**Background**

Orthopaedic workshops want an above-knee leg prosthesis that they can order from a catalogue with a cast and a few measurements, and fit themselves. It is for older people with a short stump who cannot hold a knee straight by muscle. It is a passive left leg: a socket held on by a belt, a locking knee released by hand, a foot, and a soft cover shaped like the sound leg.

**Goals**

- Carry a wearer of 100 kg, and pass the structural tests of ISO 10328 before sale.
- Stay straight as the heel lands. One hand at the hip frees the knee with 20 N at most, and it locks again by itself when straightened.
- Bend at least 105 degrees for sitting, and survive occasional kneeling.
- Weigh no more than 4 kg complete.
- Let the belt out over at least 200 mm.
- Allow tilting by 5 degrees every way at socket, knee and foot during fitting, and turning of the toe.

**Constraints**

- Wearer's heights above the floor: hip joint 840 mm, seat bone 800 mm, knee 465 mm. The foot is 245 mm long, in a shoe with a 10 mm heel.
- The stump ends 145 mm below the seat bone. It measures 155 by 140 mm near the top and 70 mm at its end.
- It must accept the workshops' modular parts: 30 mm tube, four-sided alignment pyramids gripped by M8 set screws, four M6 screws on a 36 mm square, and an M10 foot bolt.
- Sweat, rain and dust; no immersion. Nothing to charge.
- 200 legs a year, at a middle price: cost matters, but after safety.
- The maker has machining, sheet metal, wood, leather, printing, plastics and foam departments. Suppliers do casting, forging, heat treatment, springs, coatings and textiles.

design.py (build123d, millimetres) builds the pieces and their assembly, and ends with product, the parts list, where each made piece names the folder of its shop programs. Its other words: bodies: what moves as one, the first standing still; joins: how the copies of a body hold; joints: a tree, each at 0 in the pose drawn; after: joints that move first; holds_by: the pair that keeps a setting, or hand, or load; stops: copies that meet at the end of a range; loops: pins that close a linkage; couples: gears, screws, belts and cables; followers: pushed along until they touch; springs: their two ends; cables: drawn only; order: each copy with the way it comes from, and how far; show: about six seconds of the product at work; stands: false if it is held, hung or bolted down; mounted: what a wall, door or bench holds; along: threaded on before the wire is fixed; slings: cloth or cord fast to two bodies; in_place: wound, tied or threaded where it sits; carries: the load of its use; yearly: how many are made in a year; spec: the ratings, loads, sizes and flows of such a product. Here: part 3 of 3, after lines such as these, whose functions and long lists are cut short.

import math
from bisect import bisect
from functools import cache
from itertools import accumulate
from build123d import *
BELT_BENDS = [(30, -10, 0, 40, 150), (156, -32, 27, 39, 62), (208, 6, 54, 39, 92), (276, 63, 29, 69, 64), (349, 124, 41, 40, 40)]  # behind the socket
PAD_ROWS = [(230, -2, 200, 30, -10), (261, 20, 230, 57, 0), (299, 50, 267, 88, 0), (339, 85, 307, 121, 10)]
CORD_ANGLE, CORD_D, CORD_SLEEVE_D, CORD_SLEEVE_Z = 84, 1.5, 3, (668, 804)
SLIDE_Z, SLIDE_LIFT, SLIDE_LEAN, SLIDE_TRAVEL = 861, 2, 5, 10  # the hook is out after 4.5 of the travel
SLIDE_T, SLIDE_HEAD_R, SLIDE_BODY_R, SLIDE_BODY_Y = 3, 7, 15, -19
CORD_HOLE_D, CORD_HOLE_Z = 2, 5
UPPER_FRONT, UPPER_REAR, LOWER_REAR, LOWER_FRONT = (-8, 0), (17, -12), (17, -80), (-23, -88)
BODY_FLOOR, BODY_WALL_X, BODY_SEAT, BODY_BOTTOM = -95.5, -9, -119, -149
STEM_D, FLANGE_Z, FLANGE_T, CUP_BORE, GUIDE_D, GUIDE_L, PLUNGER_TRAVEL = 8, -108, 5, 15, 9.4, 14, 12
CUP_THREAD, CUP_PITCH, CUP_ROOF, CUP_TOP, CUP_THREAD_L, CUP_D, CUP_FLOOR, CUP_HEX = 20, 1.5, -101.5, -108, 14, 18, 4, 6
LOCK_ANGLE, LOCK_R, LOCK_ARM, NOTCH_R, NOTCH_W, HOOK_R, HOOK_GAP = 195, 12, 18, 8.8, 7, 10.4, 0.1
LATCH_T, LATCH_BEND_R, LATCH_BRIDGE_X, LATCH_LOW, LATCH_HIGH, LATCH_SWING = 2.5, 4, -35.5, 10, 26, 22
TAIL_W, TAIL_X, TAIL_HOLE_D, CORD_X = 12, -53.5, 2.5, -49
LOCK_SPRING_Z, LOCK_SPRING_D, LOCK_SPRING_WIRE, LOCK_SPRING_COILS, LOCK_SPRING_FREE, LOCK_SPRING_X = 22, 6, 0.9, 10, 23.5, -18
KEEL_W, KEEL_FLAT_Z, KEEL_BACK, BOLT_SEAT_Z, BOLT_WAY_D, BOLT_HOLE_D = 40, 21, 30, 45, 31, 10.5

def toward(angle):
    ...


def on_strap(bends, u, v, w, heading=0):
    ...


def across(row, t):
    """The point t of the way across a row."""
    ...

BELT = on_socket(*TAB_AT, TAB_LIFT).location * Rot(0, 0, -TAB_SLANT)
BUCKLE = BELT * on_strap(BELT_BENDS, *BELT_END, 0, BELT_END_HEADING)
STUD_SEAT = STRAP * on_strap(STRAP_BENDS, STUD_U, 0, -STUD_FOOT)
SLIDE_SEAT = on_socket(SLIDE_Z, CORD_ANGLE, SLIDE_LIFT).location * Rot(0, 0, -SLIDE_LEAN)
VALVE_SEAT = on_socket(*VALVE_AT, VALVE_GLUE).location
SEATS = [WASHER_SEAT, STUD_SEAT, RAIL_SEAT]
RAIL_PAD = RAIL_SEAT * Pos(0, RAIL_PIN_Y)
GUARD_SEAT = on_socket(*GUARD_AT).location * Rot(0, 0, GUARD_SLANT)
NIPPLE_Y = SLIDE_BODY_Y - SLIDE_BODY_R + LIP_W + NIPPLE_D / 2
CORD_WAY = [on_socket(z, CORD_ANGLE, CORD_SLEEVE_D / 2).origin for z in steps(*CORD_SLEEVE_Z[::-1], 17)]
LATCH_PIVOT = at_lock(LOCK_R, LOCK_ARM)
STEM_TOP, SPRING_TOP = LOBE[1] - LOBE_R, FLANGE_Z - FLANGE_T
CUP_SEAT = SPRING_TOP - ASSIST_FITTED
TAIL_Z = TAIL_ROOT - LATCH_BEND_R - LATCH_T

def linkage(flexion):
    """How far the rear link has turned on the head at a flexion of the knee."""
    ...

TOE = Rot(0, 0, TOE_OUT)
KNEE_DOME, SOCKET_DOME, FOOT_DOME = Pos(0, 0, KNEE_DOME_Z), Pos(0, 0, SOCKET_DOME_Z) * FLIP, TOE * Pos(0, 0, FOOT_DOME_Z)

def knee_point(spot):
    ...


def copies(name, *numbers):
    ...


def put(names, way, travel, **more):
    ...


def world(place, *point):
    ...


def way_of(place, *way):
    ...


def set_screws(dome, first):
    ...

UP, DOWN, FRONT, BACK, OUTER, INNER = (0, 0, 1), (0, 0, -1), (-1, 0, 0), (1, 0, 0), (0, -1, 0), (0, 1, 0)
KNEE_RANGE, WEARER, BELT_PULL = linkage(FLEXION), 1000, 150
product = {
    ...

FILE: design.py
    "bodies": {
        "thigh": ["Socket-1"],
        "release slide": ["Release slide-1", "Cord nipple-1"],
        "latch": ["Latch-1"],
        "front links": [*copies("Front link", 1, 2), *copies("Front pin", 1, 2), *copies("Pin screw", 1, 2, 3, 4), *copies("Thrust washer", 1, 2, 5, 6)],
        "rear link": ["Rear link-1", *copies("Rear pin", 1, 2), *copies("Link screw", 1, 2), *copies("Thrust washer", 3, 4, 7, 8)],
        "knee body": ["Knee body-1", *copies("Bush", 5, 6, 7, 8), "Clamp screw-2", "Spring adjuster-1", "Assist spring-1", "Knee foam-1", "Stocking-1"],
        "shin": ["Shin tube-1", "Tube receiver-2", *copies("Pyramid screw", 9, 10, 11, 12), "Foot adapter-1", "Foot dowel-1", "Keel-1", "Keel sleeve-1", "Toe belting-1",
                 *copies("Belting screw", 1, 2, 3, 4, 5), "Foot-1", "Heel wedge-1", "Sole-1", "Foot washer-1", "Foot bolt-1", "Bolt plug-1", "Connection plate-1", "Shin foam-1"],
        "plunger": ["Plunger-1"],
    },
    "joins": [
        *[[name, "Socket-1", "glue"] for name in ("Socket anchor-1", "Liner-1", "Ischial seat-1", "Brim guard-1", "Valve-1", "Cord sleeve-1", *copies("Sleeve nut", 1, 2, 3))],
        ["End pad-1", "Socket anchor-1", "glue"], ["Seat pad-1", "Ischial seat-1", "glue"], ["Rail pin-1", "Slide rail-1", "press"],
        ["Thigh foam-1", "Socket-1", "glue"],  # double-sided tape, so that the cover slides off once the foot is unbolted
        *[[name, "Belt-1", "sew"] for name in ("Rear tab-1", "Flap-1", "Belt pad-1", "Keeper-1")], ["Flap facing-1", "Flap-1", "sew"],
        ["Thigh tube-1", "Tube receiver-1", "glue"], ["Shin tube-1", "Tube receiver-2", "glue"],
        ["Thigh tube-1", "Tube clamp-1", "clamp"],
        *[[name, "Knee head-1", "press"] for name in copies("Bush", 1, 2, 3, 4)],
        *[[name, "Knee body-1", "press"] for name in copies("Bush", 5, 6, 7, 8)],
        *[[pin, link, "press"] for pin in copies("Front pin", 1, 2) for link in copies("Front link", 1, 2)],
        *[[pin, "Rear link-1", "press"] for pin in copies("Rear pin", 1, 2)],
        ["Bumper-1", "Stop screw-1", "glue"], ["Foot dowel-1", "Foot adapter-1", "press"], ["Keel sleeve-1", "Keel-1", "glue"],
        ["Foot-1", "Keel-1", "overmould"], ["Foot-1", "Toe belting-1", "overmould"],
        ["Heel wedge-1", "Foot-1", "glue"], *[["Sole-1", name, "glue"] for name in ("Foot-1", "Heel wedge-1", "Toe belting-1")], ["Bolt plug-1", "Sole-1", "press"],
        ["Connection plate-1", "Shin foam-1", "glue"],
        ["Knee foam-1", "Thigh foam-1", "glue"], ["Knee foam-1", "Shin foam-1", "glue"],  # over 20 mm at each far end, and nowhere between
    ],
    "joints": [
        {"name": "release", "type": "slide", "on": "thigh", "moves": "release slide", "at": world(SLIDE_SEAT, 0, 0, SLIDE_T / 2), "axis": way_of(SLIDE_SEAT, 0, 1, 0),
         "range": [0, SLIDE_TRAVEL], "holds_by": "hand"},
        {"name": "latch", "type": "hinge", "on": "thigh", "moves": "latch", "at": knee_point(LATCH_PIVOT), "axis": INNER},
        # The angle is the rear link's, 148 degrees at 120 of flexion; the link meets the head's land at 124 of flexion.
        {"name": "knee", "type": "hinge", "on": "thigh", "moves": "rear link", "at": knee_point(UPPER_REAR), "axis": OUTER,
         "range": [0, KNEE_RANGE], "after": {"release": SLIDE_TRAVEL}, "holds_by": "load"},
        {"name": "lower rear pivot", "type": "hinge", "on": "rear link", "moves": "knee body", "at": knee_point(LOWER_REAR), "axis": INNER},
        {"name": "upper front pivot", "type": "hinge", "on": "thigh", "moves": "front links", "at": knee_point(UPPER_FRONT), "axis": OUTER},
        # Set once at the shin clamp, before the cover goes on; it does not turn in use.
        {"name": "toe direction", "type": "hinge", "on": "knee body", "moves": "shin", "at": knee_point((0, BODY_SEAT)), "axis": UP, "holds_by": ["Knee body-1", "Shin tube-1"]},
        {"name": "plunger", "type": "slide", "on": "knee body", "moves": "plunger", "at": knee_point((0, CUP_ROOF)), "axis": UP, "range": [-PLUNGER_TRAVEL, 0]},
    ],
    "loops": [{"between": ["front links", "knee body"], "at": knee_point(LOWER_FRONT), "axis": OUTER}],
    "couples": [{"follows": "latch", "drive": "release", "ratio": LATCH_SWING / SLIDE_TRAVEL, "cable": True}],
    "followers": [{"joint": "plunger", "between": ["Plunger-1", "Rear link-1"], "toward": 1}],
    "stops": [{"joint": "knee", "at": 0, "between": ["Rear link-1", "Bumper-1"]},
              *[{"joint": "release", "at": at, "between": ["Release slide-1", "Slide spacer-1"]} for at in (0, SLIDE_TRAVEL)]],
    "springs": [{"copy": "Assist spring-1", "from": ["knee body", knee_point((0, CUP_SEAT))], "to": ["plunger", knee_point((0, SPRING_TOP))]},
                {"copy": "Latch spring-1", "from": ["thigh", knee_point((LOCK_SPRING_X, LOCK_SPRING_Z))], "to": ["latch", knee_point((LATCH_BRIDGE_X, LOCK_SPRING_Z))]}],
    "slings": [["Knee foam-1", "thigh", "shin"], ["Stocking-1", "thigh", "shin"]],
    # Nothing is electric: the one line is the low-stretch cord from the release slide to the latch. The nipple on the slide sets its length, once the leg is aligned.
    "cables": [{"d": CORD_D, "finish": "#d9c7a8 plastic", "through": [
        ["release slide", world(SLIDE_SEAT, 0, NIPPLE_Y, CORD_HOLE_Z), way_of(SLIDE_SEAT, 0, -1, 0)],
        *[["thigh", list(CORD_WAY[k]), list((CORD_WAY[min(k + 1, len(CORD_WAY) - 1)] - CORD_WAY[max(k - 1, 0)]).normalized())] for k in range(0, len(CORD_WAY), 2)],
        ["latch", knee_point((CORD_X, TAIL_Z)), DOWN]]}],
    # Torques in N m: pyramid screws 15, clamp screws 9, foot bolt 30, adapter screws 4, knee adapter screws 6, rosette and slide screws 1, cap screws 0.7. The cord is knotted in before the cover goes on.
    # Screws and adjusters take removable thread lock; the cap's, whose plastic that would craze, have a nylon patch.
    "order": [
        {"group": "head", "steps": [{"put": ["Knee head-1"]}, put(copies("Bush", 1, 3), OUTER, 20), put(copies("Bush", 2, 4), INNER, 20),
                                    put("Stop screw-1", FRONT, 45), put("Bumper-1", BACK, 30),
                                    put("Knee adapter-1", UP, 20), put(copies("Knee adapter screw", 1, 2, 3, 4), UP, 30)]},
        {"group": "knee", "steps": [
            {"put": ["Knee body-1"]}, put(copies("Bush", 5, 7), OUTER, 20), put(copies("Bush", 6, 8), INNER, 20),
            put("Rear link-1", UP, 40), put(copies("Thrust washer", 7, 8), BACK, 30), put("Rear pin-2", OUTER, 50), put("Link screw-2", BACK, 20),
            put("@head", FRONT, 70), put(copies("Thrust washer", 3, 4), BACK, 30), put("Rear pin-1", OUTER, 50), put("Link screw-1", BACK, 20),
            put(copies("Front pin", 1, 2), OUTER, 60), put(copies("Thrust washer", 1, 5), OUTER, 15), put(copies("Thrust washer", 2, 6), INNER, 15),
            put("Front link-1", OUTER, 15), put("Front link-2", INNER, 15), put(copies("Pin screw", 1, 3), OUTER, 15), put(copies("Pin screw", 2, 4), INNER, 15),
            put("Friction shoe-1", FRONT, 45), put("Friction spring-1", FRONT, 35), put("Friction screw-1", FRONT, 20),
            put("Plunger-1", DOWN, 80), put("Assist spring-1", DOWN, 50), put("Spring adjuster-1", DOWN, 50),
            put("Latch spring-1", FRONT, 30), put("Latch-1", (math.cos(math.radians(LOCK_ANGLE)), 0, math.sin(math.radians(LOCK_ANGLE))), 50),
            put(copies("Latch washer", 1, 2), UP, 25), put("Latch pin-1", OUTER, 60), put(copies("Latch clip", 1, 2), FRONT, 10)]},
        {"group": "thigh tube", "steps": [{"put": ["Tube receiver-1"]}, put("Thigh tube-1", DOWN, 35)]},
        {"group": "shin tube", "steps": [{"put": ["Tube receiver-2"]}, put("Shin tube-1", UP, 35)]},
        {"group": "rail", "steps": [{"put": ["Slide rail-1"]}, put("Rail pin-1", way_of(RAIL_PAD, *DOWN), 10)]},
        {"group": "foot adapter", "steps": [{"put": ["Foot adapter-1"]}, put("Foot dowel-1", DOWN, 20)]},
        {"group": "foot", "steps": [
            {"put": ["Keel-1"]}, put("Keel sleeve-1", UP, 60), put("Toe belting-1", DOWN, 20), put(copies("Belting screw", 1, 2, 3, 4, 5), DOWN, 25),
            {"put": ["Foot-1"], "in_place": "poured"}, put("Heel wedge-1", DOWN, 50), put("Sole-1", DOWN, 50)]},
        {"group": "belt", "steps": [
            {"put": ["Belt-1"]}, *[put(name, way_of(BELT, *UP), 30) for name in ("Rear tab-1", "Flap-1", "Flap facing-1")],
            put("Belt pad-1", way_of(BELT * on_strap(BELT_BENDS, *across(PAD_ROWS[2], 0.5), 0), *DOWN), 25),
            {"put": ["Keeper-1"], "in_place": "wound"}, put("Buckle-1", way_of(BUCKLE, *UP), 30), put(copies("Rivet washer", 1, 2), way_of(BUCKLE, *DOWN), 10),
            put(copies("Buckle rivet", 1, 2), way_of(BUCKLE, *UP), 20)]},
        {"put": ["Socket-1"]},
        *[put(f"Sleeve nut-{n}", way_of(seat, *DOWN), 15) for n, seat in enumerate(SEATS, 1)],
        put("Valve-1", way_of(VALVE_SEAT, *UP), 15), put("Socket anchor-1", UP, 360), put("Socket adapter-1", DOWN, 20), put(copies("Adapter screw", 1, 2, 3, 4), DOWN, 30),
        put("Liner-1", (0, 0.1, 1), 360), put("End pad-1", UP, 360), put("Ischial seat-1", UP, 50), put("Seat pad-1", UP, 30),
        put("Brim guard-1", way_of(GUARD_SEAT, *UP), 20), put("Cord sleeve-1", toward(CORD_ANGLE), 30),
        *[put(name, way_of(SLIDE_SEAT, *UP), 20) for name in ("@rail", "Slide spacer-1", "Release slide-1", "Slide screw-1", "Cord nipple-1")],
        put("@thigh tube", DOWN, 30), *set_screws(SOCKET_DOME, 1), put("Tube clamp-1", DOWN, 35), put("Clamp screw-1", OUTER, 25),
        put("@knee", DOWN, 30), *set_screws(KNEE_DOME, 5),
        put("@shin tube", DOWN, 45), put("Clamp screw-2", OUTER, 25), put("@foot adapter", DOWN, 30), *set_screws(FOOT_DOME, 9),
        put("Knee cap-1", FRONT, 50), put(copies("Cap screw", 1, 2), FRONT, 45),
        put("Thigh foam-1", DOWN, 650), put("Knee foam-1", DOWN, 570), put("Shin foam-1", DOWN, 360), put("Connection plate-1", DOWN, 25),
        put("@foot", DOWN, 30), put("Foot washer-1", DOWN, 70), put("Foot bolt-1", DOWN, 100), put("Bolt plug-1", DOWN, 30),
        {"put": ["Stocking-1"], "along": "Shin foam-1"},
        put("Rosette washer-1", way_of(BELT, *UP), 15), put("@belt", way_of(BELT, *UP), 30), put("Rosette-1", way_of(BELT, *UP), 15), put("Rosette screw-1", way_of(BELT, *UP), 20),
        put("Button stud-1", way_of(STUD_SEAT, *UP), 15), {"put": ["Front strap-1"], "in_place": "threaded"},
    ],
    "show": [{"move": {"release": SLIDE_TRAVEL}, "seconds": 0.6}, {"move": {"knee": linkage(60)}, "seconds": 1}, {"move": {"knee": 0}, "seconds": 0.8},
             {"move": {"knee": linkage(90)}, "seconds": 1.6}, {"move": {"knee": 0}, "seconds": 1.4}, {"move": {"release": 0}, "seconds": 0.6}],
    "stands": False,
    "mounted": ["Socket-1"],  # worn on the stump and hung from the belt
    # A wearer of 100 kg: the floor pushes up under the ankle in standing, and under the ball of the foot at roll-off.
    "carries": [{"on": ["Foot adapter-1"], "newtons": WEARER, "way": UP}],
    "spec": {"grams": 3560,
             "loads": [{"on": "Keel-1", "newtons": WEARER, "way": UP, "at": world(TOE, -100, 0, KEEL_FLAT_Z)},
                       {"on": "Rosette-1", "newtons": BELT_PULL, "way": UP}]},
}
